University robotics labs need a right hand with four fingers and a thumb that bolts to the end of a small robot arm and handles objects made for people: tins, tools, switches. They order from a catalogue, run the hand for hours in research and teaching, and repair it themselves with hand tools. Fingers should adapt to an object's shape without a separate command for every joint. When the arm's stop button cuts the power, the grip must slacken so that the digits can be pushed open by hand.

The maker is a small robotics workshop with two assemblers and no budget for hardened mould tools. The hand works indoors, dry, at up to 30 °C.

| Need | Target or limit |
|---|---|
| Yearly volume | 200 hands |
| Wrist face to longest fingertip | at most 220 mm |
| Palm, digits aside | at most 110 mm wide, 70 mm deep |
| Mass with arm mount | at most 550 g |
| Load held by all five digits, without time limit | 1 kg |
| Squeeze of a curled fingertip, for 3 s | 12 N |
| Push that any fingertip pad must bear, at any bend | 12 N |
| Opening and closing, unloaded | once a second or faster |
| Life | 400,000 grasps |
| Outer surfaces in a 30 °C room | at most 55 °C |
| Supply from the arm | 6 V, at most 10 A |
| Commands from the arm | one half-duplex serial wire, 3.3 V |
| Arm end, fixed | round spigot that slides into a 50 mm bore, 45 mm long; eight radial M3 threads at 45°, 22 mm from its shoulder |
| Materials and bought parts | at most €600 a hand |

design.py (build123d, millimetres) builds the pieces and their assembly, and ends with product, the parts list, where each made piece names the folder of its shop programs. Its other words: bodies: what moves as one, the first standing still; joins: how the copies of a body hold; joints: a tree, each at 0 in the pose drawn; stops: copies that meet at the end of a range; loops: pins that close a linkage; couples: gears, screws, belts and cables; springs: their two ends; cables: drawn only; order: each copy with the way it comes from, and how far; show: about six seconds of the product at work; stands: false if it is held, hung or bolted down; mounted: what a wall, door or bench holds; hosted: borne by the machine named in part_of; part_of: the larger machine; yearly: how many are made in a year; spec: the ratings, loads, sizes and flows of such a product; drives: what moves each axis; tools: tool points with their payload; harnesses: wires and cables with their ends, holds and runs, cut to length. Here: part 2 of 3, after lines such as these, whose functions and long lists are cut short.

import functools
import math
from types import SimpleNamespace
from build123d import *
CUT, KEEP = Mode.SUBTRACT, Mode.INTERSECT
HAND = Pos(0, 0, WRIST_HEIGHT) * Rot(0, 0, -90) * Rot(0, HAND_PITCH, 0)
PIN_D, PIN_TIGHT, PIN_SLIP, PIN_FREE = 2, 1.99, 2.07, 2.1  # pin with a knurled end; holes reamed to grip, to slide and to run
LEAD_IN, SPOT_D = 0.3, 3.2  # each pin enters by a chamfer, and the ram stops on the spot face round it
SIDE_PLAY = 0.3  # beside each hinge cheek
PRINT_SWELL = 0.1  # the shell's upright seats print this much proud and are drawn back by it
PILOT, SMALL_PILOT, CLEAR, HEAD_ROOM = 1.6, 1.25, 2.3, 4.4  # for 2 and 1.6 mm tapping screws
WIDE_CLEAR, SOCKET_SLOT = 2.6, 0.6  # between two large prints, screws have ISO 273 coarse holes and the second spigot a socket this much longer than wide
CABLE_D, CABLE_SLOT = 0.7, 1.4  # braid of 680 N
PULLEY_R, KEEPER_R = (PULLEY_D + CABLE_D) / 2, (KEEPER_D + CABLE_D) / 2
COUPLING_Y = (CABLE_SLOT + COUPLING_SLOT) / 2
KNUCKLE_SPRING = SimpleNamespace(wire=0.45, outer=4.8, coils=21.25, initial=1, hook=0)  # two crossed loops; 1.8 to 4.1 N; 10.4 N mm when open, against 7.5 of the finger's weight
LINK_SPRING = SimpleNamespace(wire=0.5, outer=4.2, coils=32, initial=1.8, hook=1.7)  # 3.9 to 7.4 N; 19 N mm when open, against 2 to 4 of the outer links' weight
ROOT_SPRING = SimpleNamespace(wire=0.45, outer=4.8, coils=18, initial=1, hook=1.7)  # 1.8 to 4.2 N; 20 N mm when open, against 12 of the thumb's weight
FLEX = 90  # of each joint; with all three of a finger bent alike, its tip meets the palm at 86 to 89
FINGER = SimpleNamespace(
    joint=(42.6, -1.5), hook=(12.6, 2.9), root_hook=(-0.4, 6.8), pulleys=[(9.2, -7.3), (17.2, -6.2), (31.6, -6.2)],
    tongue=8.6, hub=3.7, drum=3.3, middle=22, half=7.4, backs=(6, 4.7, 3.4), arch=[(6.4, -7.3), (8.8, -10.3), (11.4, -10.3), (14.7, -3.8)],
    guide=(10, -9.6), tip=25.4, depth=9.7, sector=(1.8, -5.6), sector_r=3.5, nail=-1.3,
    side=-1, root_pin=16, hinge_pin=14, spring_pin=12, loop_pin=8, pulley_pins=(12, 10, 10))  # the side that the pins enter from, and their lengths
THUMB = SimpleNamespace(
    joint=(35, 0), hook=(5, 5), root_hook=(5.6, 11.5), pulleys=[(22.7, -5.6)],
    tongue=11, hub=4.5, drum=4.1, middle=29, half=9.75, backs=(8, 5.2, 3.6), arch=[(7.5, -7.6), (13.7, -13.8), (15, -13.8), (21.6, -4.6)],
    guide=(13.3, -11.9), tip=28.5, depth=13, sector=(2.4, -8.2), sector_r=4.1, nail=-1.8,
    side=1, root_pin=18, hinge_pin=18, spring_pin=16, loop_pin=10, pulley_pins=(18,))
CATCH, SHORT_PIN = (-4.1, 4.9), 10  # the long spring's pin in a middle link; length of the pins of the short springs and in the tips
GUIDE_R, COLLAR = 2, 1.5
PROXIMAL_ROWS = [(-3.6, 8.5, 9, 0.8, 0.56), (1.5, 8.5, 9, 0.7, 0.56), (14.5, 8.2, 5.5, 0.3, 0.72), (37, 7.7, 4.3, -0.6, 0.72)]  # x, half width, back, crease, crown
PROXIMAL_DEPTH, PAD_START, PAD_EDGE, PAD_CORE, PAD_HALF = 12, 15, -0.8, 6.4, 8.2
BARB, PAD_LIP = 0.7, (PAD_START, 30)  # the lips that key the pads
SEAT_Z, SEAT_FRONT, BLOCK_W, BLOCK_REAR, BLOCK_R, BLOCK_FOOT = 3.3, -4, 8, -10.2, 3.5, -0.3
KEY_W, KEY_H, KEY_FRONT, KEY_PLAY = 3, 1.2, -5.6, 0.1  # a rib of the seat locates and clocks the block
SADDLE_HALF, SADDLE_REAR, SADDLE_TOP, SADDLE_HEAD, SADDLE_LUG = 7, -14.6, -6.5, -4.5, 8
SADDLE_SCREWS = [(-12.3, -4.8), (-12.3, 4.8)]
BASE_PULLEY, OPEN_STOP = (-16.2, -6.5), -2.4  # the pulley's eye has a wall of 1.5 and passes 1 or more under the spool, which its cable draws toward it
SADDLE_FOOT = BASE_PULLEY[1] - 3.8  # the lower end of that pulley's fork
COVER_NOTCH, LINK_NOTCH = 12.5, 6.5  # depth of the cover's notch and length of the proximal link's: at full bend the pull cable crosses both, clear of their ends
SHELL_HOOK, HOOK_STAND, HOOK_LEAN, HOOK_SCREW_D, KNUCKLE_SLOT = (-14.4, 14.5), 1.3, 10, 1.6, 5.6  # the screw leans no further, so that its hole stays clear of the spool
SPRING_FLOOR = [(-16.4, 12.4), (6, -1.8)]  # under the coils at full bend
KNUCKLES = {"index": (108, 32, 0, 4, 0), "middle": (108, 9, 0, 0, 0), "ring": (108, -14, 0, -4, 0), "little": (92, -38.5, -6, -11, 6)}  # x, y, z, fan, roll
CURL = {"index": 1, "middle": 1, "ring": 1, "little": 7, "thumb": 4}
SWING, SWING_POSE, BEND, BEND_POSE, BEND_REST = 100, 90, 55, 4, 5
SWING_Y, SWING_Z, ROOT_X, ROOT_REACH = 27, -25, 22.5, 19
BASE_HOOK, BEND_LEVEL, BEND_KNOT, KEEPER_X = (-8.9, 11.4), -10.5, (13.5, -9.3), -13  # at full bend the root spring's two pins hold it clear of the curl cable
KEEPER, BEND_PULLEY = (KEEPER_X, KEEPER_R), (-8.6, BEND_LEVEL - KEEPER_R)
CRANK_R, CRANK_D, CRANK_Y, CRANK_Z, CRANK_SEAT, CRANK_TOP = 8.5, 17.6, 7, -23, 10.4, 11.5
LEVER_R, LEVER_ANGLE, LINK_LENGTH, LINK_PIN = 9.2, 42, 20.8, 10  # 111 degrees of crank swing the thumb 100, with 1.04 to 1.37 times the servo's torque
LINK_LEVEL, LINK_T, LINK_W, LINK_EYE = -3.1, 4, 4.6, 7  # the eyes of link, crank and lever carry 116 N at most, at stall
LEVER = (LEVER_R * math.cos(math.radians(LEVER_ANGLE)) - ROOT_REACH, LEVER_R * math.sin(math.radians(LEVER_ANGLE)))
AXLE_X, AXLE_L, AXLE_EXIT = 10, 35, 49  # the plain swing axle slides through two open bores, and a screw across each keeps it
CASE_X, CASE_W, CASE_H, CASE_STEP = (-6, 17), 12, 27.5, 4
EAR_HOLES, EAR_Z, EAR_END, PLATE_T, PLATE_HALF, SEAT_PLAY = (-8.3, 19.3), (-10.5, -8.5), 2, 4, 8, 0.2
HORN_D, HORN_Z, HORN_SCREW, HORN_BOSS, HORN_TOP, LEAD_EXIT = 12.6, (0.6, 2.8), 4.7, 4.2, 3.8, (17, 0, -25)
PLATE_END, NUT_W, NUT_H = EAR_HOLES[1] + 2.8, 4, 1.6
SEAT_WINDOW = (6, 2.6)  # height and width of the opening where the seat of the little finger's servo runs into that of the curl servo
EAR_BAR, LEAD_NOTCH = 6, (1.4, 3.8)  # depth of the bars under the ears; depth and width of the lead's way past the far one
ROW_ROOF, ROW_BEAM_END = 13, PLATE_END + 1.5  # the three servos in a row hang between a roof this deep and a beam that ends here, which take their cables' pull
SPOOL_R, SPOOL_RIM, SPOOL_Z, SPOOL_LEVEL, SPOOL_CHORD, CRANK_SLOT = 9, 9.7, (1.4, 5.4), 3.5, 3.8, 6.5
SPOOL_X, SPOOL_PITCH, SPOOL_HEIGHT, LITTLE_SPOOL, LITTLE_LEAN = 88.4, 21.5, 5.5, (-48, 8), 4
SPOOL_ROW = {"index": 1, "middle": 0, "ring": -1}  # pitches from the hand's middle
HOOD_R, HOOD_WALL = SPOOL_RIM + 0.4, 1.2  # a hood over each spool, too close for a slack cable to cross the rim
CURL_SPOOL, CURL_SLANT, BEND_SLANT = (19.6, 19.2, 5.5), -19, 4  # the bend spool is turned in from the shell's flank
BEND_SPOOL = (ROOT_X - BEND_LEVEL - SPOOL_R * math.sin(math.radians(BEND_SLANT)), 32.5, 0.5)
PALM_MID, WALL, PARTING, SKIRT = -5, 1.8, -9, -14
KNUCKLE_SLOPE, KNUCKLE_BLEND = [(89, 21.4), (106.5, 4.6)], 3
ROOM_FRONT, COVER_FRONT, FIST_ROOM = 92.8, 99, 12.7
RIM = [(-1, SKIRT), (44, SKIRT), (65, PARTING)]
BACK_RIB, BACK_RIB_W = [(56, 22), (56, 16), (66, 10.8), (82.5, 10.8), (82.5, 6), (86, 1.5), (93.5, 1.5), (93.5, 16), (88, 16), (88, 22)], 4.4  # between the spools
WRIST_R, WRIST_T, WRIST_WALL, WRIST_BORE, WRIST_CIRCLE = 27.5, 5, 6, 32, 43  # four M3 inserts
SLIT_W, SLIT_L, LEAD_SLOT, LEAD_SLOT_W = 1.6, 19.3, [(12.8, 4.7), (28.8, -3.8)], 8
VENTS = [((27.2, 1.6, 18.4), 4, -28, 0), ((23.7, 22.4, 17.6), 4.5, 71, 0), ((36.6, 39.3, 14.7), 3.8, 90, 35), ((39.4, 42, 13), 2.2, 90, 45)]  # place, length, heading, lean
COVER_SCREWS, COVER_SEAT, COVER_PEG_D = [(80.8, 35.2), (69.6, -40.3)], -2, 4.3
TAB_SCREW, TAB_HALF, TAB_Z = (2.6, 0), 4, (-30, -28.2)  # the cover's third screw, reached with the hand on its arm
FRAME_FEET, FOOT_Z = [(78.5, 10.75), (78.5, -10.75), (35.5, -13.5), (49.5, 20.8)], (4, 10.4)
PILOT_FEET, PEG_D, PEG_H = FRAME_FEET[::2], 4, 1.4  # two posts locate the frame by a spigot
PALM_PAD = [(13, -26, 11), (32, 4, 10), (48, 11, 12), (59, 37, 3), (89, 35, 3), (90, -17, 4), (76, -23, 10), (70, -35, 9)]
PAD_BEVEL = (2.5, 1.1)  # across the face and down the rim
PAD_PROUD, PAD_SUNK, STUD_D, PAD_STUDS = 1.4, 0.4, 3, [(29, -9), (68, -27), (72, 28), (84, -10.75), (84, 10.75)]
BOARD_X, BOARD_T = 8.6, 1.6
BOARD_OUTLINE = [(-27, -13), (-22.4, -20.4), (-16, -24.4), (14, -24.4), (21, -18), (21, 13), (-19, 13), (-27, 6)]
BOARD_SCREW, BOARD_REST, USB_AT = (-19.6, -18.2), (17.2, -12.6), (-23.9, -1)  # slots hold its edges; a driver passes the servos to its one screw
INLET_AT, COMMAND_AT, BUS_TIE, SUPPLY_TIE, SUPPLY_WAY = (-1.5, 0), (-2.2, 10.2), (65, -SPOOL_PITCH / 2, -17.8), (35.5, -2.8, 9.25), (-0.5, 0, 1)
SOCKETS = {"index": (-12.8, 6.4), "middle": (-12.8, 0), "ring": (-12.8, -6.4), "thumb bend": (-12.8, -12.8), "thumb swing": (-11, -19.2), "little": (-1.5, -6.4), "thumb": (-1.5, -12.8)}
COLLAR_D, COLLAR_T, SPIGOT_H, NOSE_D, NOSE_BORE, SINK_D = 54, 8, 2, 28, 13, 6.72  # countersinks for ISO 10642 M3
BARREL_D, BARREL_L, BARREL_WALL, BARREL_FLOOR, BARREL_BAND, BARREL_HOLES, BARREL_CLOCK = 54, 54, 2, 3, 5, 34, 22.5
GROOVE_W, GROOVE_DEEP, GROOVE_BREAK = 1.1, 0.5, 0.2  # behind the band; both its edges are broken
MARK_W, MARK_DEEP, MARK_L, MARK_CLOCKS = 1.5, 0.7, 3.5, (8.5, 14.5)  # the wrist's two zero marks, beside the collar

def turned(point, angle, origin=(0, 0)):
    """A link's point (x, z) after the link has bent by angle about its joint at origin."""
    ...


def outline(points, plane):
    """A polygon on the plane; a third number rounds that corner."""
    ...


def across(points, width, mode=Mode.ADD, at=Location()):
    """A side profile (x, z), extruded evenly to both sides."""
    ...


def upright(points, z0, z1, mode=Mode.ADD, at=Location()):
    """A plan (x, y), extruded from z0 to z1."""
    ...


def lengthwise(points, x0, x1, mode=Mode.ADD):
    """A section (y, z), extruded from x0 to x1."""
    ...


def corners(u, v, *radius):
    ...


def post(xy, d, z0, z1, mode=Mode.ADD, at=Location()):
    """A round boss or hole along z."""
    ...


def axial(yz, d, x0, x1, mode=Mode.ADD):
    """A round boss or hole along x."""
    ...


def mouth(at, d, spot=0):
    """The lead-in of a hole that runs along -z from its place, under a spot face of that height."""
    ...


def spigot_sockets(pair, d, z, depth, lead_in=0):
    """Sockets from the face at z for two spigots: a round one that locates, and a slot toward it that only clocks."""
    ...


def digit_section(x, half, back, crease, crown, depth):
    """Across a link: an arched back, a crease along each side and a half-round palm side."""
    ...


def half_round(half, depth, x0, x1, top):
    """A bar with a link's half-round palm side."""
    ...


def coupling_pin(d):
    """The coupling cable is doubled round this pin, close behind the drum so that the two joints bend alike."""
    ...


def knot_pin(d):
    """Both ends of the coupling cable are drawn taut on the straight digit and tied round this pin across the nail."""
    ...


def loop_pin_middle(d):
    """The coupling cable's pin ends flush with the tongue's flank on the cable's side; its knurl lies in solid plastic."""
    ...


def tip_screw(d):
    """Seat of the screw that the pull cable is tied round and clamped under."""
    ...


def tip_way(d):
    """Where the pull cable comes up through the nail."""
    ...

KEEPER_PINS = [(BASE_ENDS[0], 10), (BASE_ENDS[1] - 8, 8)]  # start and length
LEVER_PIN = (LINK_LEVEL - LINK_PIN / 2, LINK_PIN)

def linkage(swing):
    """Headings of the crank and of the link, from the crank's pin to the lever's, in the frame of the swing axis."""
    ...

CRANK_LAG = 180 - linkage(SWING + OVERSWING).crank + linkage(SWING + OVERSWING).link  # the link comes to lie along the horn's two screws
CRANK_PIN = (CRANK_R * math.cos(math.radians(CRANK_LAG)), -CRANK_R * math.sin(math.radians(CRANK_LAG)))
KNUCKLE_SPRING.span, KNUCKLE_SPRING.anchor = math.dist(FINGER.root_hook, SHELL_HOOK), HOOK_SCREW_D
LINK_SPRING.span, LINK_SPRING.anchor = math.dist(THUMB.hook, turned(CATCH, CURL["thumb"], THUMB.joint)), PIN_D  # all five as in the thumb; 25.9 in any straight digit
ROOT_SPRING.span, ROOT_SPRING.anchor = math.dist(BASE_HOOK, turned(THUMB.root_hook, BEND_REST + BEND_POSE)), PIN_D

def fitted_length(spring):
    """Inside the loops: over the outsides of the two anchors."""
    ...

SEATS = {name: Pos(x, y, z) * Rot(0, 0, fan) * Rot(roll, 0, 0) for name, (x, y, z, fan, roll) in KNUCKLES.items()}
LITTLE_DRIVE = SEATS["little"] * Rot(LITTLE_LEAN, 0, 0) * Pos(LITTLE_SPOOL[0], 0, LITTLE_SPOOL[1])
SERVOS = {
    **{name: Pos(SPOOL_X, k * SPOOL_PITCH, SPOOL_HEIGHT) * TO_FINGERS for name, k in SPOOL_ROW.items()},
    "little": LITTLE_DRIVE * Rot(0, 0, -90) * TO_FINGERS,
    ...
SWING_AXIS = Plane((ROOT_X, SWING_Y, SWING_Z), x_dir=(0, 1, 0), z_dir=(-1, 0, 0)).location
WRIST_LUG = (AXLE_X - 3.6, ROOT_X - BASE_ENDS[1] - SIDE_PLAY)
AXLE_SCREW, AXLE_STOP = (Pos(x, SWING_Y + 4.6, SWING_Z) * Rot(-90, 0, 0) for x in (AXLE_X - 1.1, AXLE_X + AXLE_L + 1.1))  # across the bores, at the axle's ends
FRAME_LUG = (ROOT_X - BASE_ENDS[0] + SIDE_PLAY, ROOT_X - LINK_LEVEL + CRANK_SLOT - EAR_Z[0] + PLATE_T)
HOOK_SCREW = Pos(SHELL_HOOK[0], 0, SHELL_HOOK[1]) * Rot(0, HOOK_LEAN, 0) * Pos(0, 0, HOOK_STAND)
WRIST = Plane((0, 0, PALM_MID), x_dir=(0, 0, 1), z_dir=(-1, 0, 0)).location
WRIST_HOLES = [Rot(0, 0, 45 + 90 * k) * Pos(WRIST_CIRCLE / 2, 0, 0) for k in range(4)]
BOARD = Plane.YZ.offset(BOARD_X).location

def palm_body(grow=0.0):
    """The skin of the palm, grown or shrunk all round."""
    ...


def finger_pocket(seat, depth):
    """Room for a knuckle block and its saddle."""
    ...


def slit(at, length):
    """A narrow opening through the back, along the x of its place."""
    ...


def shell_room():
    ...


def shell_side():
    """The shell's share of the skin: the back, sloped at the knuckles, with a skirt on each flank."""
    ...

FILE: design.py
@functools.cache
def make_palm_shell():
    with BuildPart() as shell:
        add(palm_body())
        add(shell_side(), mode=KEEP)
        slope = shell.faces().sort_by_distance((KNUCKLE_SLOPE[1][0], 0, KNUCKLE_SLOPE[0][1]))[0]
        fillet(slope.edges().sort_by(SortBy.LENGTH)[-2:], KNUCKLE_BLEND)
        add(shell_room(), mode=CUT)
        # Bosses for the frame and the cover, two ribs that tie the knuckles to the back, and two that hold the board's edge
        with BuildPart():
            for xy in FRAME_FEET:
                post(xy, 6, FOOT_Z[1] + PRINT_SWELL, 22)
            for x, y in COVER_SCREWS:
                upright(corners((x - 3.6, x + (3.6 if y > 0 else 9)), sorted((y - math.copysign(3.6, y), 1.5 * y)), 3.5), PARTING, 22)
            for y in (-SPOOL_PITCH / 2, SPOOL_PITCH / 2):
                across(BACK_RIB, BACK_RIB_W, at=Pos(0, y, 0))
            for y in (-12, 16):
                upright(corners((WRIST_WALL - 1, BOARD_X + BOARD_T + 2), (y - 1.5, y + 1.5)), 11.8, 22)
            lengthwise(corners((22, 40), (SKIRT, -2)), WRIST_T, WRIST_LUG[1])
            add(palm_body(-WALL / 2), mode=KEEP)
        upright(corners((BOARD_X - 0.2, BOARD_X + BOARD_T + 0.2), (-15, 19)), 10, 13.3, CUT)
        # Each spool slides into its hood from the palm's side; the three in the row leave room for their screws' heads
        vault = [(25, -HOOD_R), (25, HOOD_R), (-HOOD_R, HOOD_R, HOOD_R - 0.1), (-HOOD_R, -HOOD_R, HOOD_R - 0.1)]
        for name, servo in SERVOS.items():
            if name != "thumb swing":
                upright(vault, SPOOL_Z[0] - 0.5, SPOOL_Z[1] + 0.5, CUT, servo)
            if name in SPOOL_ROW:
                post((0, 0), 2 * (HORN_SCREW + SIDE_PLAY) + HEAD_ROOM, SPOOL_Z[1], ROOM_FRONT - SPOOL_X + SPOOL_LEVEL, CUT, servo)
        # The bend spool's hood gives way to the curl servo and its plate
        for top, side, z0, z1 in ((CASE_X[0], CASE_W / 2, -CASE_H, -CASE_STEP), (EAR_HOLES[0] - EAR_END, PLATE_HALF, -CASE_H, EAR_Z[0]), (2, PLATE_HALF + 2, -CASE_H, -CASE_STEP)):
            upright(corners((top - SIDE_PLAY, 10), (-side - SIDE_PLAY, side + SIDE_PLAY)), z0, z1 + SIDE_PLAY, CUT, SERVOS["thumb"])
        for xy in PILOT_FEET:
            post(xy, PEG_D, FOOT_Z[1] - PEG_H, FOOT_Z[1] + 1)
        # Wrist flange, the board's posts and the lug of the thumb's swing pin
        axial((0, PALM_MID), 2 * WRIST_R, 0, WRIST_T)
        axial((0, PALM_MID), WRIST_BORE, 0, WRIST_WALL + 1, CUT)
        for yz in (BOARD_SCREW, BOARD_REST):
            axial(yz, 4.6, WRIST_T - 1, BOARD_X)
        axial(BOARD_SCREW, PILOT, 3, BOARD_X, CUT)
        lengthwise([(22, -2), (32.2, -2), (32.2, SWING_Z - 4.5, 4.4), (22, SWING_Z - 4.5, 4.4)], *WRIST_LUG)
        axial((SWING_Y, SWING_Z), PIN_SLIP, *WRIST_LUG, CUT)
        mouth(SWING_AXIS * Pos(0, 0, ROOT_X - WRIST_LUG[0]), PIN_SLIP)
        post((0, 0), PILOT, -8.6, 0, CUT, AXLE_SCREW)
        post((0, 0), HEAD_ROOM + 1, 0, 2, CUT, AXLE_SCREW)
        for place in WRIST_HOLES:
            post((0, 0), 4, -WRIST_WALL - 1, 0, CUT, WRIST * place)  # M3 heat-set insert
            mouth(WRIST * place, 4)
        upright(corners((-1, WRIST_WALL), (-TAB_HALF - SIDE_PLAY, TAB_HALF + SIDE_PLAY)), -40, TAB_Z[1] + PRINT_SWELL, CUT)
        post(TAB_SCREW, PILOT, TAB_Z[1], TAB_Z[1] + 8, CUT)
        # Finger seats, each with the slot of its knuckle spring
        for seat in SEATS.values():
            finger_pocket(seat, 14)
            flank = [(KEY_W / 2, SEAT_Z + 0.5), (KEY_W / 2, SEAT_Z - KEY_H + LEAD_IN), (KEY_W / 2 - LEAD_IN, SEAT_Z - KEY_H)]
            extrude(seat * outline([*[(-y, z) for y, z in flank], *flank[::-1]], Plane.YZ.offset(SADDLE_REAR)), KEY_FRONT - SADDLE_REAR)
            extrude(seat * digit_section(SEAT_FRONT, PROXIMAL_ROWS[0][1] + 0.5, 9.5, 3, 0.58, 30), 20, mode=CUT)
            add(seat * Rot(0, FLEX, 0) * half_round(PAD_HALF + 0.7, FIST_ROOM, -SADDLE_TOP - 0.4, 40, 20), mode=CUT)
            across([*SPRING_FLOOR, (6, 30), (SPRING_FLOOR[0][0], 30)], KNUCKLE_SLOT, CUT, seat)
            post((0, 0), SMALL_PILOT, -9.5, 0, CUT, seat * HOOK_SCREW)
            for xy in SADDLE_SCREWS:
                post(xy, PILOT, SEAT_Z, SEAT_Z + 8.8, CUT, seat)
        # A slit over each spool's groove, to thread a new cable; the lead's slot; vents; the USB-C window
        for name in SPOOL_ROW:
            slit(Pos(SPOOL_X + 0.3, SERVOS[name].position.Y + 0.2, SPOOL_HEIGHT) * Rot(0, 0, 90), SLIT_L)
        slit(LITTLE_DRIVE * Pos(2, 0, -1), SLIT_L - 0.4)
        slit(Pos(*CURL_SPOOL) * Rot(0, 0, 90 + CURL_SLANT), SLIT_L)
        slit(Pos(*BEND_SPOOL) * Rot(0, 0, 90) * Pos(-1.5, 0, -1), SLIT_L - 2.2)
        for place, length, heading, lean in VENTS:
            slit(Pos(*place) * Rot(-lean, 0, heading) * Pos(0, 0, -5.5), length)
        with BuildSketch(Plane.XY.offset(5)):
            SlotCenterPoint(Vector(LEAD_SLOT[0]) / 2 + Vector(LEAD_SLOT[1]) / 2, LEAD_SLOT[1], LEAD_SLOT_W)
        extrude(amount=16, mode=CUT)
        usb = BOARD_X + BOARD_T + 1.6
        across(corners((usb - 3.6, usb + 3.6), (USB_AT[1] - 6.4, USB_AT[1] + 6.4), 2), 12, CUT, Pos(0, -33, 0))
        for xy in FRAME_FEET:
            post(xy, PILOT, FOOT_Z[1] - PEG_H, FOOT_Z[1] + 6.1, CUT)
        for xy in COVER_SCREWS:
            post(xy, WIDE_CLEAR, PARTING, COVER_SEAT, CUT)
            post(xy, 4.8, COVER_SEAT, 22, CUT)
        spigot_sockets(COVER_SCREWS, COVER_PEG_D + SIDE_PLAY, PARTING, PEG_H)
        upright(corners((-2.4, 2.4), (-8, 0)), 10, 22, CUT, Pos(*COVER_SCREWS[1]))
    return shell.part


def cover_room():
    with BuildPart() as room:
        add(palm_body(-WALL))
        upright([(0, -60), (73, -60), (78.8, -29.2), (81.7, -29.2), (82.4, -24), (ROOM_FRONT, -22), (ROOM_FRONT, 60), (0, 60)], -40, 30, KEEP)
    return room.part


def pad_prism():
    with BuildPart() as prism:
        upright(PALM_PAD, -45, PARTING)
    return prism.part


def stud_seats():
    """Level seats inside the cover, behind which the pad's studs catch."""
    return [Pos(x, y, 1.4 + min(p.Z for p, _ in palm_body(-WALL).find_intersection_points(Axis((x, y, -60), (0, 0, 1))))) for x, y in PAD_STUDS]


@functools.cache
def make_palm_cover():
    with BuildPart() as cover:
        add(palm_body())
        upright([(WRIST_T + PRINT_SWELL, -60), (78, -60), (84.4, -26), (COVER_FRONT, -23), (COVER_FRONT, 60), (WRIST_T + PRINT_SWELL, 60)], -45, PARTING, KEEP)
        across([*RIM, (RIM[-1][0], 0), (-1, 0)], 120, CUT)
        add(cover_room(), mode=CUT)
        with BuildPart():
            for x, y in COVER_SCREWS:
                upright(corners((x - 2.6, x + 2.6), sorted((y - math.copysign(2.6, y), 1.5 * y)), 2.5), -40, PARTING)
            upright(corners((WRIST_T, WRIST_T + 5), (-TAB_HALF, TAB_HALF)), -40, TAB_Z[1])
            upright(corners((BOARD_X - 2, BOARD_X + BOARD_T + 2), (6.5, 10.5)), -40, BOARD_OUTLINE[2][1] + 1.6)
            for seat in stud_seats():
                post((0, 0), STUD_D + 2.4, -10, 0, at=seat)
            add(palm_body(-WALL / 2), mode=KEEP)
        for xy in COVER_SCREWS:
            post(xy, COVER_PEG_D, PARTING, PARTING + 1.2)
            post(xy, PILOT, PARTING - 5.8, PARTING + 2, CUT)
        upright(corners((SIDE_PLAY, WRIST_T + 1), (-TAB_HALF, TAB_HALF)), *TAB_Z)
        post(TAB_SCREW, WIDE_CLEAR, *TAB_Z, CUT)
        upright(corners((BOARD_X - SIDE_PLAY, BOARD_X + BOARD_T + SIDE_PLAY), (6, 11)), BOARD_OUTLINE[2][1] - SIDE_PLAY, PARTING, CUT)
        # Cut away for the thumb and its link, and scalloped for the bent fingers
        upright([(0, 19), (12, 17.5), (19.5, 11.3, 2), (20, 1.5, 2), (28.5, 1.5, 2), (33, 10, 2), (40, 15, 3), (41, 30), (47, 60), (0, 60)], -45, 0, CUT)
        axial((CRANK_Y, CRANK_Z), 2 * (CRANK_R + SIDE_PLAY) + LINK_EYE, 20.2, 31.1, CUT)
        for seat in SEATS.values():
            finger_pocket(seat, 9.8)
            across(corners((-20, SADDLE_REAR + 0.7), (SADDLE_FOOT - 0.5, 0)), SADDLE_LUG + 0.8, CUT, seat)
            add(seat * Rot(0, FLEX, 0) * half_round(PAD_HALF + 0.7, FIST_ROOM, -5, 40, 20), mode=CUT)
            across(corners((-20, 0), (-COVER_NOTCH, 0)), 2.4, CUT, seat)
        for seat in stud_seats():
            post((0, 0), STUD_D, -10, 1, CUT, seat)
        add(pad_prism() - palm_body(-PAD_SUNK), mode=CUT)
    return cover.part


def pad_studs():
    """Barbed studs that are pulled through the cover."""
    r = STUD_D / 2
    with BuildPart() as stud:
        revolve(outline([(0, -3.9), (r, -3.9), (r, 0), (r + BARB, 0.1), (r + BARB, 0.6), (r - 0.4, 2), (0, 2)], Plane.XZ), Axis.Z)
    return [seat * stud.part for seat in stud_seats()]


def pad_cushion():
    """All that lies behind the palm pad's face and its bevelled rim."""
    with BuildPart() as cushion:
        add(pad_prism())
        add(palm_body(PAD_PROUD), mode=KEEP)
        face = cushion.faces().filter_by(GeomType.BSPLINE).sort_by(SortBy.AREA)[-1]
        chamfer(face.edges(), *PAD_BEVEL, reference=face)
    return cushion.part


def make_palm_pad():
    with BuildPart() as pad:
        add(pad_cushion())
        add(palm_body(-PAD_SUNK), mode=CUT)
        add(pad_studs())
    return pad.part


def make_servo_frame():
    """A mounting plate for each servo, tied together by webs."""
    with BuildPart() as frame:
        for servo in SERVOS.values():
            upright(corners((EAR_HOLES[0] - EAR_END, PLATE_END), (-PLATE_HALF, PLATE_HALF), 3.5), EAR_Z[0] - PLATE_T, EAR_Z[0], at=servo)
            upright(corners((EAR_HOLES[0] - EAR_END, PLATE_END), (-4.4, 4.4)), EAR_Z[0] - EAR_BAR, EAR_Z[0], at=servo)
        for name in SPOOL_ROW:
            roof = [(EAR_HOLES[0] - EAR_END, PLATE_HALF, 3.5), (EAR_HOLES[0] - EAR_END, -PLATE_HALF, 3.5), (CASE_X[0] + 3, -PLATE_HALF), (CASE_X[0] + 3, PLATE_HALF)]
            upright(roof, EAR_Z[0] - ROW_ROOF, EAR_Z[0], at=SERVOS[name])
        half = SPOOL_PITCH + PLATE_HALF
        upright([(CASE_X[1] - 1, half), (CASE_X[1] - 1, -half), (ROW_BEAM_END, -half, 5), (ROW_BEAM_END, half, 5)], EAR_Z[0] - EAR_BAR, EAR_Z[0], at=SERVOS["middle"])
        front = SPOOL_X - SPOOL_LEVEL + EAR_Z[0]
        for y in (-SPOOL_PITCH / 2, SPOOL_PITCH / 2):
            upright(corners((front - PLATE_T, front), (y - 4, y + 4)), -15, FOOT_Z[1])
            upright(corners((53, front), (y - 4, y + 4)), -11, FOOT_Z[1])
        for name, end in (("little", 14), ("thumb", CASE_X[1] + SEAT_PLAY)):
            upright(corners((SPOOL_HEIGHT - FOOT_Z[1], end), (-PLATE_HALF - 0.8, PLATE_HALF + 0.8)), -CASE_H - 2.5, EAR_Z[0], at=SERVOS[name])
        for y in (CRANK_Y - EAR_HOLES[0], CRANK_Y - EAR_HOLES[1]):
            across([(FRAME_LUG[1] - PLATE_T, -28), (FRAME_LUG[1] + 2, -28), (57, -19), (57, -10), (FRAME_LUG[1] - PLATE_T, -10)], 4.2, at=Pos(0, y, 0))
        upright(corners((53, 57), (-17, -10)), -15, FOOT_Z[1])
        upright([(36.4, 21.4), (46.6, 17), (46.6, 24.6), (52.6, 24.6), (52.6, 14), (49.6, 6.75), (55, 6.75), (55, 27.6), (38, 27.6)], -13, FOOT_Z[1])
        upright(corners((FRAME_LUG[0], 55), (23.6, 27.6)), -23, -10)
        # Lug of the thumb's swing pin
        lengthwise([(13, -30.8), (20, -30.4), (29, -28.4), (35, -24.6), (35, -21.2), (27, -21.2), (27, -15), (15.5, -15), (13, -19)], FRAME_LUG[1] - PLATE_T, FRAME_LUG[1])
        lengthwise([(24.6, -23.2), (30, -23.2), (35, -24.6), (35, -20.2), (24.6, -20.2)], FRAME_LUG[1] - 1, 50)
        axial((SWING_Y, SWING_Z), 7.6, FRAME_LUG[0], AXLE_EXIT)
        lengthwise(corners((SWING_Y - 3.4, SWING_Y + 4.6), (SWING_Z - 2.6, SWING_Z + 2.6)), FRAME_LUG[1] - PLATE_T, AXLE_EXIT)
        for (x, y), reach in zip(FRAME_FEET, ((-5, 3.6), (-5, 3.6), (-3.6, 6), (-4, 4))):
            upright(corners((x + reach[0], x + reach[1]), (y - 4, y + 4), 1), *FOOT_Z)
            post((x, y), WIDE_CLEAR, *FOOT_Z, CUT)
        spigot_sockets(PILOT_FEET, PEG_D + 0.2, FOOT_Z[1], -PEG_H - 0.3, LEAD_IN)
        side = CASE_W / 2 + SEAT_PLAY
        # Two windows are open at a side, for the little finger's seat and for two leads
        for name, end, reach in (("ring", CASE_X[1] + SEAT_PLAY, -10), ("thumb swing", 13, 10)):
            upright(corners((CASE_X[0] - SEAT_PLAY, end), sorted((0, reach))), EAR_Z[0] - PLATE_T, EAR_Z[0], CUT, SERVOS[name])
        for name, servo in SERVOS.items():
            end = ROW_BEAM_END if name in SPOOL_ROW else PLATE_END
            upright(corners((CASE_X[0] - SEAT_PLAY, CASE_X[1] + SEAT_PLAY), (-side, side)), -CASE_H - 0.3, 0, CUT, servo)
            upright(corners((EAR_HOLES[0] - 2.3, EAR_HOLES[1] + 2.3), (-4.3, 4.3)), EAR_Z[0], 0, CUT, servo)
            post((EAR_HOLES[0], 0), PILOT, EAR_Z[0] - EAR_BAR - 1, EAR_Z[0], CUT, servo)
            # The servo goes in plug first, its lead folded into a notch. That leaves no wall for a thread: the far ear is bolted, its nut held in a groove
            across(corners((CASE_X[1], CASE_X[1] + LEAD_NOTCH[0]), (-CASE_H, 0)), LEAD_NOTCH[1], CUT, servo)
            upright(corners((CASE_X[1], EAR_HOLES[1] + CLEAR / 2), (-CLEAR / 2, CLEAR / 2), 1.1), EAR_Z[0] - EAR_BAR, 0, CUT, servo)
            across(corners((CASE_X[1], end + 1), (EAR_Z[0] - EAR_BAR - 0.5, EAR_Z[0] - PLATE_T)), NUT_W + 0.1, CUT, servo)
        upright(corners((CASE_X[0] - SEAT_PLAY, CASE_X[1]), (0, PLATE_HALF)), -CASE_H - 0.3, 4.5 - CASE_H, CUT, SERVOS["little"])  # where two seats meet
        upright(corners((CASE_X[1] - SEAT_WINDOW[0], CASE_X[1] + SEAT_PLAY), (-side, SEAT_WINDOW[1] - side)), -CASE_H - 2.3, -CASE_H, CUT, SERVOS["little"])
        # Bridges for the ties of the servo leads and of the supply lead
        for bundle in (Pos(*BUS_TIE) * Rot(0, 0, 90), Plane(SUPPLY_TIE, x_dir=SUPPLY_WAY, z_dir=(0, -1, 0)).location):
            across(corners((-3.8, 3.8), (2.4, 7.4), 0.5), 2.4, at=bundle)
            across(corners((-2, 2), (4, 6)), 2.4, CUT, bundle)
        post((0, 0), CRANK_D + 1, 0.9, 6, CUT, SERVOS["thumb swing"])
        axial((SWING_Y, SWING_Z), PIN_SLIP, FRAME_LUG[0], AXLE_EXIT, CUT)
        post((0, 0), PILOT, -9.2, 0, CUT, AXLE_STOP)
        post((0, 0), HEAD_ROOM, 0, 5, CUT, AXLE_STOP)
        mouth(SWING_AXIS * Pos(0, 0, ROOT_X - FRAME_LUG[0]), PIN_SLIP)
    return frame.part


def make_controller_board():
    with BuildPart() as board:
        upright(BOARD_OUTLINE, 0, BOARD_T)
        with Locations(BOARD_SCREW):
            Hole(1.1)
    return board.part


# ---------------------------------------------------------------- arm adapter; z from the wrist face toward the arm

COLLAR_HOLES = [Rot(0, 0, 90 * k) * Pos(COLLAR_D / 2, 0, COLLAR_T / 2) * Rot(0, 90, 0) for k in range(4)]
ARM_HOLES = [Rot(0, 0, BARREL_CLOCK + 45 * k) * Pos(BARREL_D / 2, 0, COLLAR_T + BARREL_HOLES) * Rot(0, 90, 0) for k in range(8)]


def make_arm_collar():
    r, spigot, bore = COLLAR_D / 2, WRIST_BORE / 2 - 0.2, NOSE_D / 2
    with BuildPart() as collar:
        revolve(outline([(bore, -SPIGOT_H), (spigot - 0.4, -SPIGOT_H), (spigot, 0.4 - SPIGOT_H), (spigot, 0), (r - 0.4, 0), (r, 0.4), (r, COLLAR_T - 0.6),
                         (r - 0.6, COLLAR_T), (bore + 0.5, COLLAR_T), (bore, COLLAR_T - 0.5)], Plane.XZ), Axis.Z)
        with Locations(*[place * Pos(0, 0, COLLAR_T) for place in WRIST_HOLES], *COLLAR_HOLES):
            CounterSinkHole(1.7, SINK_D / 2, r - bore + 1, 90)
    return collar.part

def make_arm_barrel():
    r, nose, end = BARREL_D / 2, NOSE_D / 2 - 0.03, COLLAR_T + BARREL_L
    band, floor = COLLAR_T + BARREL_BAND, COLLAR_T + BARREL_FLOOR
    groove = [(r, band - GROOVE_BREAK), (r - GROOVE_BREAK, band), (r - GROOVE_DEEP, band),
              (r - GROOVE_DEEP, band + GROOVE_W), (r - GROOVE_BREAK, band + GROOVE_W), (r, band + GROOVE_W + GROOVE_BREAK)]
    with BuildPart() as barrel:
        revolve(outline([(NOSE_BORE / 2, 0), (nose - 0.5, 0), (nose, 0.5), (nose, COLLAR_T), (r - 0.6, COLLAR_T), (r, COLLAR_T + 0.6), *groove,
                         (r, end - 0.5), (r - 0.5, end), (r - BARREL_WALL + 0.5, end), (r - BARREL_WALL, end - 0.5), (r - BARREL_WALL, floor), (NOSE_BORE / 2, floor)], Plane.XZ), Axis.Z)
        for place in COLLAR_HOLES:
            post((0, 0), 3, -r, nose + 1 - r, CUT, place)
        for place in ARM_HOLES:
            post((0, 0), 3.4, -4, 1, CUT, place)
        for clock in MARK_CLOCKS:
            post((r - MARK_DEEP + MARK_W / 2, 0), MARK_W, COLLAR_T, COLLAR_T + MARK_L, CUT, Rot(0, 0, clock))
    return barrel.part


# ---------------------------------------------------------------- standard parts

def make_dowel(length):
    """On all but the swing axle, the end that goes in last has a straight knurl, 2.15 across and 2 long, that bites into the plastic; drawn plain"""
    with BuildPart() as dowel:
        post((0, 0), PIN_D, 0, length)
        chamfer(dowel.edges().filter_by(GeomType.CIRCLE), 0.2)
    return dowel.part


def cross_recess(d, top):
    for turn in (0, 90):
        across([(-0.55 * d, top), (0, top - 0.55 * d), (0.55 * d, top)], 0.25 * d, CUT, Rot(0, 0, turn))


def make_tapping_screw(d, length):
    with BuildPart() as screw:
        revolve(outline([(0, -length), (0.1 * d, -length), (d / 2, 0.8 * d - length), (d / 2, 0), (0.95 * d, 0), (0.95 * d, 0.48 * d), (0.65 * d, 0.83 * d), (0, 0.83 * d)], Plane.XZ), Axis.Z)
        cross_recess(d, 0.83 * d)
    return screw.part


def make_pan_screw(length):
    """ISO 7045 M2"""
    with BuildPart() as screw:
        revolve(outline([(0, -length), (0.75, -length), (1, 0.25 - length), (1, 0), (2, 0), (2, 0.7), (1.2, 1.6), (0, 1.6)], Plane.XZ), Axis.Z)
        cross_recess(2, 1.6)
    return screw.part


def make_nut():
    """ISO 4032 M2"""
    with BuildPart() as nut:
        with BuildSketch() as hexagon:
            RegularPolygon(NUT_W / 2, 6, major_radius=False)
            fillet(hexagon.vertices(), 0.2)
            Circle(1, mode=CUT)
        extrude(amount=NUT_H)
    return nut.part


def make_sunk_screw(length):
    """ISO 10642 M3"""
    with BuildPart() as screw:
        revolve(outline([(0, -length), (1.15, -length), (1.5, 0.35 - length), (1.5, 1.5 - SINK_D / 2), (SINK_D / 2, 0), (0, 0)], Plane.XZ), Axis.Z)
        with BuildSketch():
            RegularPolygon(1, 6, major_radius=False)
        extrude(amount=-1.3, mode=CUT)
    return screw.part


def make_button_screw(length):
    """ISO 7380 M3"""
    with BuildPart() as screw:
        revolve(outline([(0, -length), (1.15, -length), (1.5, 0.35 - length), (1.5, 0), (2.85, 0), (2.85, 0.4), (1.15, 1.65), (0, 1.65)], Plane.XZ), Axis.Z)
        with BuildSketch(Plane.XY.offset(1.65)):
            RegularPolygon(1, 6, major_radius=False)
        extrude(amount=-1.1, mode=CUT)
    return screw.part


def make_insert():
    with BuildPart() as insert:
        post((0, 0), 4, -WRIST_T, 0)
        Hole(1.5)
    return insert.part


# ---------------------------------------------------------------- places, bodies and order of assembly

PLACES, BODIES, JOINS, ORDER = {}, {"palm": []}, [], []
JOINTS, STOPS, COUPLES, DRIVES, SPRINGS, CABLES, TOOLS, TIP_LOADS = ([] for _ in range(8))
SERVO_CASES = {}
STALL, RATED, SERVO_SPEED = 0.59, 0.2, 690  # N m, N m, degrees a second; rated is a third of stall, the speed that of 1.2 fists a second


def point(place, *xyz):
    return [round(v, 3) for v in (HAND * place * Pos(*xyz)).position]


def way(place, *xyz):
    return [round(v, 5) for v in ((HAND * place * Pos(*xyz)).position - (HAND * place).position).normalized()]


def at_joint(place, xz, angle=0):
    return place * Pos(xz[0], 0, xz[1]) * Rot(0, angle, 0)


def put(steps, piece, place, body="palm", source=None, travel=20, join=None, **words):
    """Places a copy and adds its step; source is the way it comes from, in its own frame."""
    PLACES.setdefault(piece, []).append(HAND * place)
    name = f"{piece}-{len(PLACES[piece])}"
    BODIES.setdefault(body, []).append(name)
    steps.append({"put": [name], **({"from": way(place, *source), "travel": travel} if source else {}), **words})
    if join:
        JOINS.append([name, *join])
    return name


def put_group(steps, name, inner, place, source, travel):
    ORDER.append({"group": name, "steps": inner})
    steps.append({"put": ["@" + name], "from": way(place, *source), "travel": travel})


def dowel(steps, place, body, host, length, side=1):
    return put(steps, f"Dowel {PIN_D}x{length}", place, body, (0, 0, side), length + 12, (host, "press"))


def cross_pin(steps, d, place, xz, body, host, length, middle=0):
    return dowel(steps, at_joint(place, xz) * Rot(-90, 0, 0) * Pos(0, 0, middle - length / 2), body, host, length, d.side)


def pulley(steps, d, place, xz, body, host, length, source, piece="Pulley"):
    """A bearing slid into its slot from the side (x, z) and pinned."""
    put(steps, piece, at_joint(place, xz) * Rot(90, 0, 0), body, (*source, 0))
    return cross_pin(steps, d, place, xz, body, host, length)


def screw(steps, piece, place, body="palm"):
    return put(steps, piece, place, body, (0, 0, 1), 14)


def hook_spring(steps, piece, spring, start, end):
    """Lays a spring in, ahead of the pins that become its outer and its inner anchor, each (body, place of its link, point)."""
    a, b = (at_joint(place, xz).position for _, place, xz in (start, end))
    along, pin = (b - a).normalized(), (start[1] * Pos(0, 1, 0)).position - start[1].position
    place = Plane((a + b) / 2 - along * fitted_length(spring) / 2, x_dir=pin.cross(along), z_dir=along).location
    name = put(steps, piece, place, end[0], (1, 0, 0))
    SPRINGS.append({"copy": name, "from": [start[0], point(Location(), *(a - along * PIN_D / 2))], "to": [end[0], point(Location(), *(b + along * spring.anchor / 2))]})


def hinge(name, on, moves, place, axis, span=None, stops=()):
    JOINTS.append({"name": name, "type": "hinge", "on": on, "moves": moves, "at": point(place, 0, 0, 0), "axis": way(place, *axis), **({"range": list(span)} if span else {})})
    STOPS.extend({"joint": name, "at": angle, "between": list(pair)} for angle, pair in zip(span or (), stops))


def taut(stations):
    """A cable drawn tight round stations (body, (x, z), radius), where a positive radius turns it from x toward z.
    Gives its length, and its points as (body, (x, z), heading)."""
    legs = list(zip(stations, stations[1:]))
    heads = [math.atan2(b[1][1] - a[1][1], b[1][0] - a[1][0]) - math.asin((b[2] - a[2]) / math.dist(a[1], b[1])) for a, b in legs]
    wraps = [math.remainder(b - a, math.tau) for a, b in zip(heads, heads[1:])]
    for k, wrap in enumerate(wraps, 1):
        if wrap * stations[k][2] < -0.05:
            return taut(stations[:k] + stations[k + 1:])
    length = sum(math.sqrt(math.dist(a[1], b[1]) ** 2 - (b[2] - a[2]) ** 2) for a, b in legs) + sum(w * s[2] for w, s in zip(wraps, stations[1:]))
    points = []
    for (body, (x, z), r), head, wrap in zip(stations, [heads[0], *heads], [0, *wraps, 0]):
        count = int(abs(wrap * r) / 1.5)
        for h in ([head + wrap * k / count for k in range(count + 1)] if count else [head + wrap / 2]):
            points.append((body, (x + r * math.sin(h), z - r * math.cos(h)), h))
    return length, points


def through(place, stations):
    """The points of a taut cable; its free span to the tip is led through the middle link."""
    points = taut(stations)[1]
    for k, ((near, a, _), (far, b, _)) in enumerate(zip(points, points[1:])):
        if near.endswith("proximal") and far.endswith("tip"):
            points.insert(k + 1, (far.replace("tip", "middle"), (0.4 * a[0] + 0.6 * b[0], 0.4 * a[1] + 0.6 * b[1]), math.atan2(b[1] - a[1], b[0] - a[0])))
            break
    return [[body, point(place, x, 0, z), way(place, math.cos(h), 0, math.sin(h))] for body, (x, z), h in points]


def wound(name):
    """A cable's wrap on its spool, from the channel's mouth toward where it leaves."""
    places = [SERVOS[name] * Rot(0, 0, LEAVES[name] + WINDS[name] * angle) for angle in range(WRAPS[name], 0, -25)]
    return [[f"{name} spool", point(place, SPOOL_R, 0, SPOOL_LEVEL), way(place, 0, -WINDS[name], 0)] for place in places]


def cable(*parts):
    CABLES.append({"d": CABLE_D, "finish": "#3a3632 braided cord", "through": [p for part in parts for p in part]})


def outer_stations(name, d, first, curl):
    """The pull cable from the first link's last pulley to the tip, and the coupling cable."""
    pip = turned(d.joint, first)
    dip = turned((d.middle, 0), first + curl, pip)
    in_tip = lambda p: turned(p, first + 2 * curl, dip)
    anchor = tip_screw(d)
    pull = [(f"{name} proximal", turned(d.pulleys[-1], first), -PULLEY_R), (f"{name} middle", turned(d.guide, first + curl, pip), -GUIDE_R - CABLE_D / 2),
            (f"{name} tip", in_tip(d.sector), d.sector_r + CABLE_D / 2), (f"{name} tip", in_tip((tip_way(d), d.nail)), 0),
            (f"{name} tip", in_tip((tip_way(d), anchor[1] + 0.3)), 0), (f"{name} tip", in_tip((anchor[0] - 1.9, anchor[1] + 0.5)), 0)]
    tie = [(f"{name} proximal", turned(coupling_pin(d), first), 0), (f"{name} proximal", pip, d.drum + CABLE_D / 2),
           (f"{name} tip", dip, -d.drum - CABLE_D / 2), (f"{name} tip", in_tip(knot_pin(d)), 0)]
    return pull, tie


def finger_stations(name, knuckle, curl):
    start = ("palm", LITTLE_SPOOL, SPOOL_R) if name == "little" else ("palm", (SPOOL_X - KNUCKLES[name][0], SPOOL_HEIGHT), 0)
    return [start, ("palm", BASE_PULLEY, PULLEY_R), (f"{name} proximal", turned(FINGER.pulleys[0], knuckle), PULLEY_R),
            (f"{name} proximal", turned(FINGER.pulleys[1], knuckle), -PULLEY_R), *outer_stations(name, FINGER, knuckle, curl)[0]]


def curl_stations(bend, curl):
    return [("thumb base", (KEEPER_X, PULLEY_R), 0), ("thumb base", (0, 0), -PULLEY_R), *outer_stations("thumb", THUMB, BEND_REST + bend, curl)[0]]


def bend_stations(bend):
    return [("thumb base", (KEEPER_X, BEND_LEVEL), 0), ("thumb base", BEND_PULLEY, -KEEPER_R), ("thumb proximal", turned(BEND_KNOT, BEND_REST + bend), 0)]


def spool_turn(opened, closed):
    """Degrees of spool that take in the cable between two poses: 46 mm and 291 degrees until a fingertip meets the palm."""
    return round(math.degrees((taut(opened)[0] - taut(closed)[0]) / SPOOL_R))


def outer_links(steps, name, d, place, first, pieces):
    """Middle link, tip, pad, long spring and coupling cable of one digit."""
    near, mid, far = (f"{name} {part}" for part in ("proximal", "middle", "tip"))
    middle = at_joint(place, d.joint, CURL[name])
    tip = at_joint(middle, (d.middle, 0), CURL[name])
    cross_pin(steps, d, place, coupling_pin(d), near, first, d.loop_pin, loop_pin_middle(d))
    fork = put(steps, pieces[0], middle, mid, (1, 0, 1))
    cross_pin(steps, d, middle, (0, 0), mid, fork, d.hinge_pin)
    nail = put(steps, pieces[1], tip, far, (1, 0, 0))
    cross_pin(steps, d, middle, (d.middle, 0), mid, fork, d.hinge_pin)
    cross_pin(steps, d, tip, knot_pin(d), far, nail, SHORT_PIN)
    screw(steps, "Cable screw", at_joint(tip, tip_screw(d)) * Pos(0, 0, CABLE_D), far)
    # One pin goes through the slack spring's loop; its hook is then drawn over the other
    hook_spring(steps, "Link spring", LINK_SPRING, (mid, middle, CATCH), (near, place, d.hook))
    cross_pin(steps, d, place, d.hook, near, first, d.spring_pin)
    cross_pin(steps, d, middle, CATCH, mid, fork, d.spring_pin)
    pad = put(steps, pieces[2], tip, far, (0, 0, -1), join=(nail, "snap"))  # keyed by its lips and also bonded with silicone adhesive
    span, names = (-CURL[name], FLEX - CURL[name]), ("MCP", "IP") if d is THUMB else ("PIP", "DIP")
    hinge(f"{name} {names[0]}", near, mid, middle, (0, 1, 0), span, [(fork, first)] * 2)
    hinge(f"{name} {names[1]}", mid, far, tip, (0, 1, 0), span, [(nail, fork)] * 2)
    COUPLES.append({"follows": f"{name} {names[1]}", "drive": f"{name} {names[0]}", "ratio": 1, "cable": True})
    for side in (-1, 1):  # two strands of one cable, 60 N together in a finger at rated torque and 175 N at stall, when its pins bear with 30 MPa at most
        cable(through(place * Pos(0, COUPLING_Y + side * CABLE_D / 2, 0), outer_stations(name, d, 0, CURL[name])[1]))
    TIP_LOADS.append({"on": nail, "at": point(tip, 0.6 * d.tip, 0, d.nail), "way": way(tip, 0, 0, 1)})
    TOOLS.append({"on": pad, "at": point(tip, 0.6 * d.tip, 0, 1 - d.depth), "payload_kg": 0.2})  # a fifth of a 1 kg grasp


def drive(name, joint, ratio=1, **words):
    """A servo's torque and speed at the joint that it turns through that ratio."""
    DRIVES.append({"joint": joint, "by": SERVO_CASES[name][:2], "rated": round(RATED * ratio, 2), "peak": round(STALL * ratio, 2), "speed": round(SERVO_SPEED / ratio), **words})


def crank_turn(swing):
    return linkage(swing).crank - linkage(SWING_POSE).crank


WINDS = {"index": 1, "middle": 1, "ring": 1, "little": -1, "thumb": -1, "thumb bend": 1}  # the way each spool turns to pull
LEAVES = {name: 0 if name == "little" else 90 * wind for name, wind in WINDS.items()}
# Degrees of cable on each spool: under one turn in a fist, and enough on the thumb's to pay out for swing and bend
WRAPS = {"index": 40, "middle": 40, "ring": 40, "little": 70, "thumb": 90, "thumb bend": 90}
SPOOLS = {name: SERVOS[name] * Rot(0, 0, LEAVES[name] + wind * WRAPS[name] - math.degrees(math.asin(SPOOL_CHORD / SPOOL_R))) for name, wind in WINDS.items()}

# Servos and spools go on the frame at the bench, each spool with its pull cable knotted in; the ear bolts and the screws in the horns take thread locker
CRANK = SERVOS["thumb swing"] * Rot(0, 0, 180 + linkage(SWING_POSE).crank + CRANK_LAG)
FROM_PALM = Rot(180, 0, 0)
frame_steps, finger_steps, pad_steps = [], [], []
put(frame_steps, "Servo frame", Location())
for name, servo in SERVOS.items():
    body, horn = ("crank", CRANK) if name == "thumb swing" else (f"{name} spool", SPOOLS[name])
    SERVO_CASES[name] = [put(frame_steps, "Servo", servo, "palm", (0, 0, 1), 30), put([], "Servo output", horn, body)]
    frame_steps[-1]["put"].append(SERVO_CASES[name][1])
    screw(frame_steps, "Screw 2x8", servo * Pos(EAR_HOLES[0], 0, EAR_Z[1]))
    put(frame_steps, "Ear nut", servo * Pos(EAR_HOLES[1], 0, EAR_Z[0] - PLATE_T - NUT_H), source=(1, 0, 0), travel=8)
    screw(frame_steps, "Ear bolt", servo * Pos(EAR_HOLES[1], 0, EAR_Z[1]))
for name, horn in reversed(SPOOLS.items()):
    put(frame_steps, "Spool", horn, f"{name} spool", (0, 0, 1), 5)
    for side in (-1, 1):
        screw(frame_steps, "Spool screw", horn * Pos(side * HORN_SCREW, 0, SPOOL_Z[1]), f"{name} spool")

# Fingers
for name, seat in SEATS.items():
    bench, body, place = [], f"{name} proximal", at_joint(seat, (0, 0), CURL[name])
    link = put(bench, "Proximal link", place, body)
    for xz, length, source in zip(FINGER.pulleys, FINGER.pulley_pins, ((-1, 0), (1, -1), (0, -1))):
        pulley(bench, FINGER, place, xz, body, link, length, source)
    outer_links(bench, name, FINGER, place, link, ("Middle link", "Distal link", "Tip pad"))
    block = put(bench, "Knuckle block", seat, source=(-1, 0, 0))
    cross_pin(bench, FINGER, place, (0, 0), body, link, FINGER.root_pin)
    # The pin goes through one loop of the slack spring, which slides into its slot with the finger
    hook_spring(bench, "Knuckle spring", KNUCKLE_SPRING, (body, place, FINGER.root_hook), ("palm", seat, SHELL_HOOK))
    cross_pin(bench, FINGER, place, FINGER.root_hook, body, link, SHORT_PIN)
    put_group(finger_steps, f"{name} finger", bench, seat, (1, 0, 0), 30)
    bench = []
    saddle = put(bench, "Pulley saddle", seat)
    pulley(bench, FINGER, seat, BASE_PULLEY, "palm", saddle, SADDLE_LUG, (-1, 0))
    put_group(finger_steps, f"{name} saddle", bench, seat, (0, 0, -1), 30)
    for xy in SADDLE_SCREWS:
        put(finger_steps, "Screw 2x16", seat * Pos(*xy, SADDLE_HEAD) * FROM_PALM, source=(0, 0, 1))
    screw(finger_steps, "Spring screw", seat * HOOK_SCREW)  # point first through the other loop, which it draws back to its hole with 2 N
    put(pad_steps, "Link pad", place, body, (0, 0, -1), join=(link, "snap"))  # keyed by its lips, and tacked with silicone adhesive that peels for restringing
    hinge(f"{name} MCP", "palm", body, seat, (0, 1, 0), (-CURL[name], FLEX - CURL[name]), [(link, block), (link, saddle)])
    # One cable bends all three joints, so the spool's turn is the sum of two: the knuckle's and that of the outer pair. A free finger shuts its knuckle first,
    # on 1 to 1.4 N of cable, and only then curls, on 1.5 to 2.2 N; it curls sooner where a grasped thing stops its first link. The drive is given at the knuckle.
    opened, shut, fist = (finger_stations(name, *bends) for bends in ((0, 0), (FLEX, 0), (FLEX, FLEX)))
    shares = {"PIP": spool_turn(shut, fist) / FLEX, "MCP": spool_turn(opened, shut) / FLEX}
    hinge(f"{name} spool", "palm", f"{name} spool", SERVOS[name], (0, 0, WINDS[name]), [sum(shares.values()) * (end - CURL[name]) for end in (0, FLEX)])
    COUPLES.extend({"follows": f"{name} spool", "drive": f"{name} {joint}", "ratio": share, "cable": True} for joint, share in shares.items())
    drive(name, f"{name} MCP", shares["MCP"])
    cable(wound(name), through(seat, finger_stations(name, CURL[name], CURL[name])))

# Thumb. Link and crank are pinned to it on the press; then it joins the frame at the bench, its two loose pulleys on a slave pin
BASE = SWING_AXIS * Rot(0, 0, SWING_POSE) * Pos(ROOT_REACH, 0, 0)
METACARPAL = at_joint(BASE, (0, 0), BEND_REST + BEND_POSE)
SWING_LINK = BASE * Pos(*LEVER, LINK_LEVEL) * Rot(0, 0, 180 + linkage(SWING_POSE).link - SWING_POSE)
bench, root = [], []
link = put(bench, "Thumb metacarpal", METACARPAL, "thumb proximal")
pulley(bench, THUMB, METACARPAL, THUMB.pulleys[0], "thumb proximal", link, THUMB.pulley_pins[0], (1, -0.2))
outer_links(bench, "thumb", THUMB, METACARPAL, link, ("Thumb proximal", "Thumb distal", "Thumb pad"))
base = put(root, "Thumb base", BASE, "thumb base")
put(root, "Swing link", SWING_LINK, "swing link", (1, 0, 0))
dowel(root, BASE * Pos(*LEVER, LEVER_PIN[0]), "thumb base", base, LINK_PIN)
for level, (start, length) in zip((BEND_LEVEL, PULLEY_R), KEEPER_PINS):
    put(root, "Keeper pulley", BASE * Pos(*KEEPER, level), "thumb base", (0, 1, 0))
    dowel(root, BASE * Pos(*KEEPER, start), "thumb base", base, length, side=math.copysign(1, level))
pulley(root, THUMB, BASE, BEND_PULLEY, "thumb base", base, SHORT_PIN, (0, -1), "Keeper pulley")
put(root, "Pulley", BASE * Rot(90, 0, 0), "thumb proximal", (1, 0, 0))
put_group(root, "thumb links", bench, METACARPAL, (1, 0, 0.6), 30)
cross_pin(root, THUMB, METACARPAL, (0, 0), "thumb proximal", link, THUMB.root_pin)
hook_spring(root, "Root spring", ROOT_SPRING, ("thumb proximal", METACARPAL, THUMB.root_hook), ("thumb base", BASE, BASE_HOOK))
cross_pin(root, THUMB, METACARPAL, THUMB.root_hook, "thumb proximal", link, SHORT_PIN)  # through the slack spring's loop
cross_pin(root, THUMB, BASE, BASE_HOOK, "thumb base", base, SHORT_PIN)  # the hook is drawn over it; the slot is open behind
crank = put(root, "Crank", CRANK, "crank", (0, 1, 0))
dowel(root, CRANK * Pos(*CRANK_PIN, CRANK_TOP - LINK_PIN), "crank", crank, LINK_PIN)
for level in (BEND_LEVEL, PULLEY_R):
    put(root, "Pulley", BASE * Pos(-ROOT_REACH, 0, level), source=(-1, 0, 0))
put_group(frame_steps, "thumb", root, SWING_AXIS, (0, 0, 1), 30)
for side in (-1, 1):
    screw(frame_steps, "Crank screw", CRANK * Pos(side * HORN_SCREW, 0, CRANK_SEAT), "crank")
hinge("thumb swing", "palm", "thumb base", SWING_AXIS, (0, 0, 1), (-SWING_POSE, SWING - SWING_POSE))
hinge("thumb crank", "palm", "crank", SERVOS["thumb swing"], (0, 0, 1), (crank_turn(0), crank_turn(SWING)))
hinge("swing link", "thumb base", "swing link", SWING_LINK, (0, 0, 1), [linkage(end).link - linkage(SWING_POSE).link + SWING_POSE - end for end in (SWING, 0)])
LOOPS = [{"between": ["swing link", "crank"], "at": point(SWING_LINK, LINK_LENGTH, 0, 0), "axis": way(SWING_LINK, 0, 0, 1)}]
drive("thumb swing", "thumb crank")
hinge("thumb CMC", "thumb base", "thumb proximal", BASE, (0, 1, 0), (-BEND_POSE, BEND - BEND_POSE), [(link, base)] * 2)
# Both cables round a pulley on the swing axis, and the curl cable one on the bend axis too. The controller commands the joints, and turns
# both spools 37 degrees more over a full swing, and the curl spool 20 back over a full bend: the spools' ranges hold that.
# The curl drive's torque is the sum of those at the thumb's two outer joints, which turn alike
for name, joint, sweep, pose, turn, crossed in (
        ("thumb bend", "thumb CMC", BEND, BEND_POSE, spool_turn(bend_stations(0), bend_stations(BEND)), (-SWING_POSE, SWING - SWING_POSE)),
        ("thumb", "thumb MCP", FLEX, CURL["thumb"], spool_turn(curl_stations(0, 0), curl_stations(0, FLEX)), (BEND_POSE - BEND - SWING_POSE, BEND_POSE + SWING - SWING_POSE))):
    span = [own * turn / sweep + other * PULLEY_R / SPOOL_R for own, other in zip((-pose, sweep - pose), crossed)]
    hinge(f"{name} spool", "palm", f"{name} spool", SERVOS[name], (0, 0, WINDS[name]), span)
    COUPLES.append({"follows": f"{name} spool", "drive": joint, "ratio": turn / sweep, "cable": True})
    drive(name, joint, turn / sweep, **{"with": "thumb crank"})
for name, level, stations in (("thumb bend", BEND_LEVEL, bend_stations(BEND_POSE)), ("thumb", PULLEY_R, curl_stations(BEND_POSE, CURL["thumb"]))):
    plane = BASE * Pos(0, 0, level) * Rot(-90, 0, 0)
    leaves = SERVOS[name] * Pos(0, WINDS[name] * SPOOL_R, SPOOL_LEVEL)
    seen = (plane.inverse() * leaves).position
    crossing = through(plane, [("palm", (seen.X, seen.Z), 0), ("thumb base", (-ROOT_REACH, 0), -PULLEY_R), ("thumb base", KEEPER, KEEPER_R), ("thumb base", (KEEPER_X + 2, 0), 0)])
    cable(wound(name), [["palm", point(leaves, 0, 0, 0), crossing[0][2]]], crossing[1:], through(BASE, stations)[1:])

# Shell, inserts, board and frame. The axle pushes the slave pin, 2 x 22, through the frame's lug into the open palm, and lines up the two lugs before the frame
# is screwed down; for service the fingers come off by three screws each, the slave pin pushes the axle back, and frame, servos and thumb lift out together
steps = []
put(steps, "Palm shell", Location())
for place in WRIST_HOLES:
    put(steps, "Insert", WRIST * place, source=(0, 0, 1), join=("Palm shell-1", "press"))  # knurled, and melted in with a hot tip
put(steps, "Controller board", BOARD, path=[[length * v for v in way(BOARD, *move)] for length, move in ((0.5, (1, 0, 0)), (3, (0, -1, 0)), (1.3, (0, 0, 1)), (50, (0, -1, 0)))])
screw(steps, "Screw 2x6", BOARD * Pos(*BOARD_SCREW, BOARD_T))
put_group(steps, "drive frame", frame_steps, Location(), (0, 0, -1), 60)
put(steps, f"Dowel {PIN_D}x{AXLE_L}", Plane.YZ.location * Pos(SWING_Y, SWING_Z, AXLE_X), source=(0, 0, -1), travel=AXLE_L + 12)
for place in (AXLE_STOP, AXLE_SCREW):
    screw(steps, "Screw 2x8", place)
for xy in FRAME_FEET:
    FRAME_FIXED = screw(steps, "Screw 2x12", Pos(*xy, FOOT_Z[0]) * FROM_PALM)

# The pull cables are laid through the open pulley channels, drawn taut and clamped at the tips; only then do the link pads and the cover go on
steps += finger_steps + pad_steps
bench = []
put(bench, "Palm cover", Location())
put(bench, "Palm pad", Location(), source=(0, 0, -1), join=("Palm cover-1", "snap"))  # keyed by its studs and also bonded with silicone adhesive
put_group(steps, "padded cover", bench, Location(), (0, 0, -1), 40)
for xy in COVER_SCREWS:
    put(steps, "Screw 2x12", Pos(*xy, COVER_SEAT), source=(0, 0, 1), travel=35)
screw(steps, "Screw 2x8", Pos(*TAB_SCREW, TAB_Z[0]) * FROM_PALM)

# Arm adapter; its screws take thread locker
put(steps, "Arm collar", WRIST, source=(0, 0, 1))
for place in WRIST_HOLES:
    screw(steps, "Wrist screw", WRIST * place * Pos(0, 0, COLLAR_T))
put(steps, "Arm barrel", WRIST, source=(0, 0, 1))
for place in COLLAR_HOLES:
    put(steps, "Collar screw", WRIST * place, source=(0, 0, 1), travel=25)
for place in ARM_HOLES:
    screw(steps, "Arm screw", WRIST * place)
ORDER += steps


# ---------------------------------------------------------------- wiring

SOCKET_NUMBERS = {name: k for k, name in enumerate(SOCKETS, 2)}
BUS_WIRES = {name: [("GND", "brown", 1.3), (f"SERVO{k}", "red", 1.3), ("BUS", "orange", 0.01)] for name, k in SOCKET_NUMBERS.items()}  # net, colour, amps at stall
SUPPLY_WIRES = [("GND", "brown", 9.1), ("VIN", "orange", 9.1)]
COMMAND_WIRE = ("AWG28 silicone white", 0.01)
INLINE_AT, INLINE_WAY = (-6, -43.4, 24), (1, 0, 0)


def spot(*xyz):
    return point(Location(), *xyz)


def hold(at, along, **words):
    return {"at": spot(*at), "along": way(Location(), *along), **words}


def wires(kinds, gauge, start, end):
    return [[net, f"{start}.{pin}", f"{end}.{pin}", f"{gauge} silicone {colour}", amps] for pin, (net, colour, amps) in enumerate(kinds, 1)]


def servo_leads(title, names, runs, holds=()):
    """The leads that the servos come with, each to its socket on the bus."""
    ends = {}
    for name in names:
        servo = SERVOS[name]
        ends[name] = {"on": SERVO_CASES[name][0], "by": "lead", "at": point(servo, *LEAD_EXIT), "out": way(servo, 1, 0, 0), "row": way(servo, 0, 1, 0), "pitch": 1.2}
        ends[f"{name} socket"] = {"board": "Controller board-1", "ref": f"J{SOCKET_NUMBERS[name]}", "keyed": "any socket will do: one bus, servos told apart by address"}
    return {"name": title, "after": FRAME_FIXED, "ends": ends, "holds": dict(holds), "runs": runs,
            "wires": [wire for name in names for wire in wires(BUS_WIRES[name], "AWG26", name, f"{name} socket")]}


def inline(side, **words):
    """One half of the slim black plug pair beside the wrist: Micro-Fit+, whose 13 A contacts are taken at 10 A on this wire"""
    return {"by": "Micro-Fit 3", "amps": 10, "at": spot(*INLINE_AT), "out": way(Location(), *(side * v for v in INLINE_WAY)), "row": way(Location(), 0, 1, 0), **words}


TRUNK = {"index": 31, "middle": 26, "ring": 21, "thumb bend": 19, "thumb swing": 20}  # free length to each plug
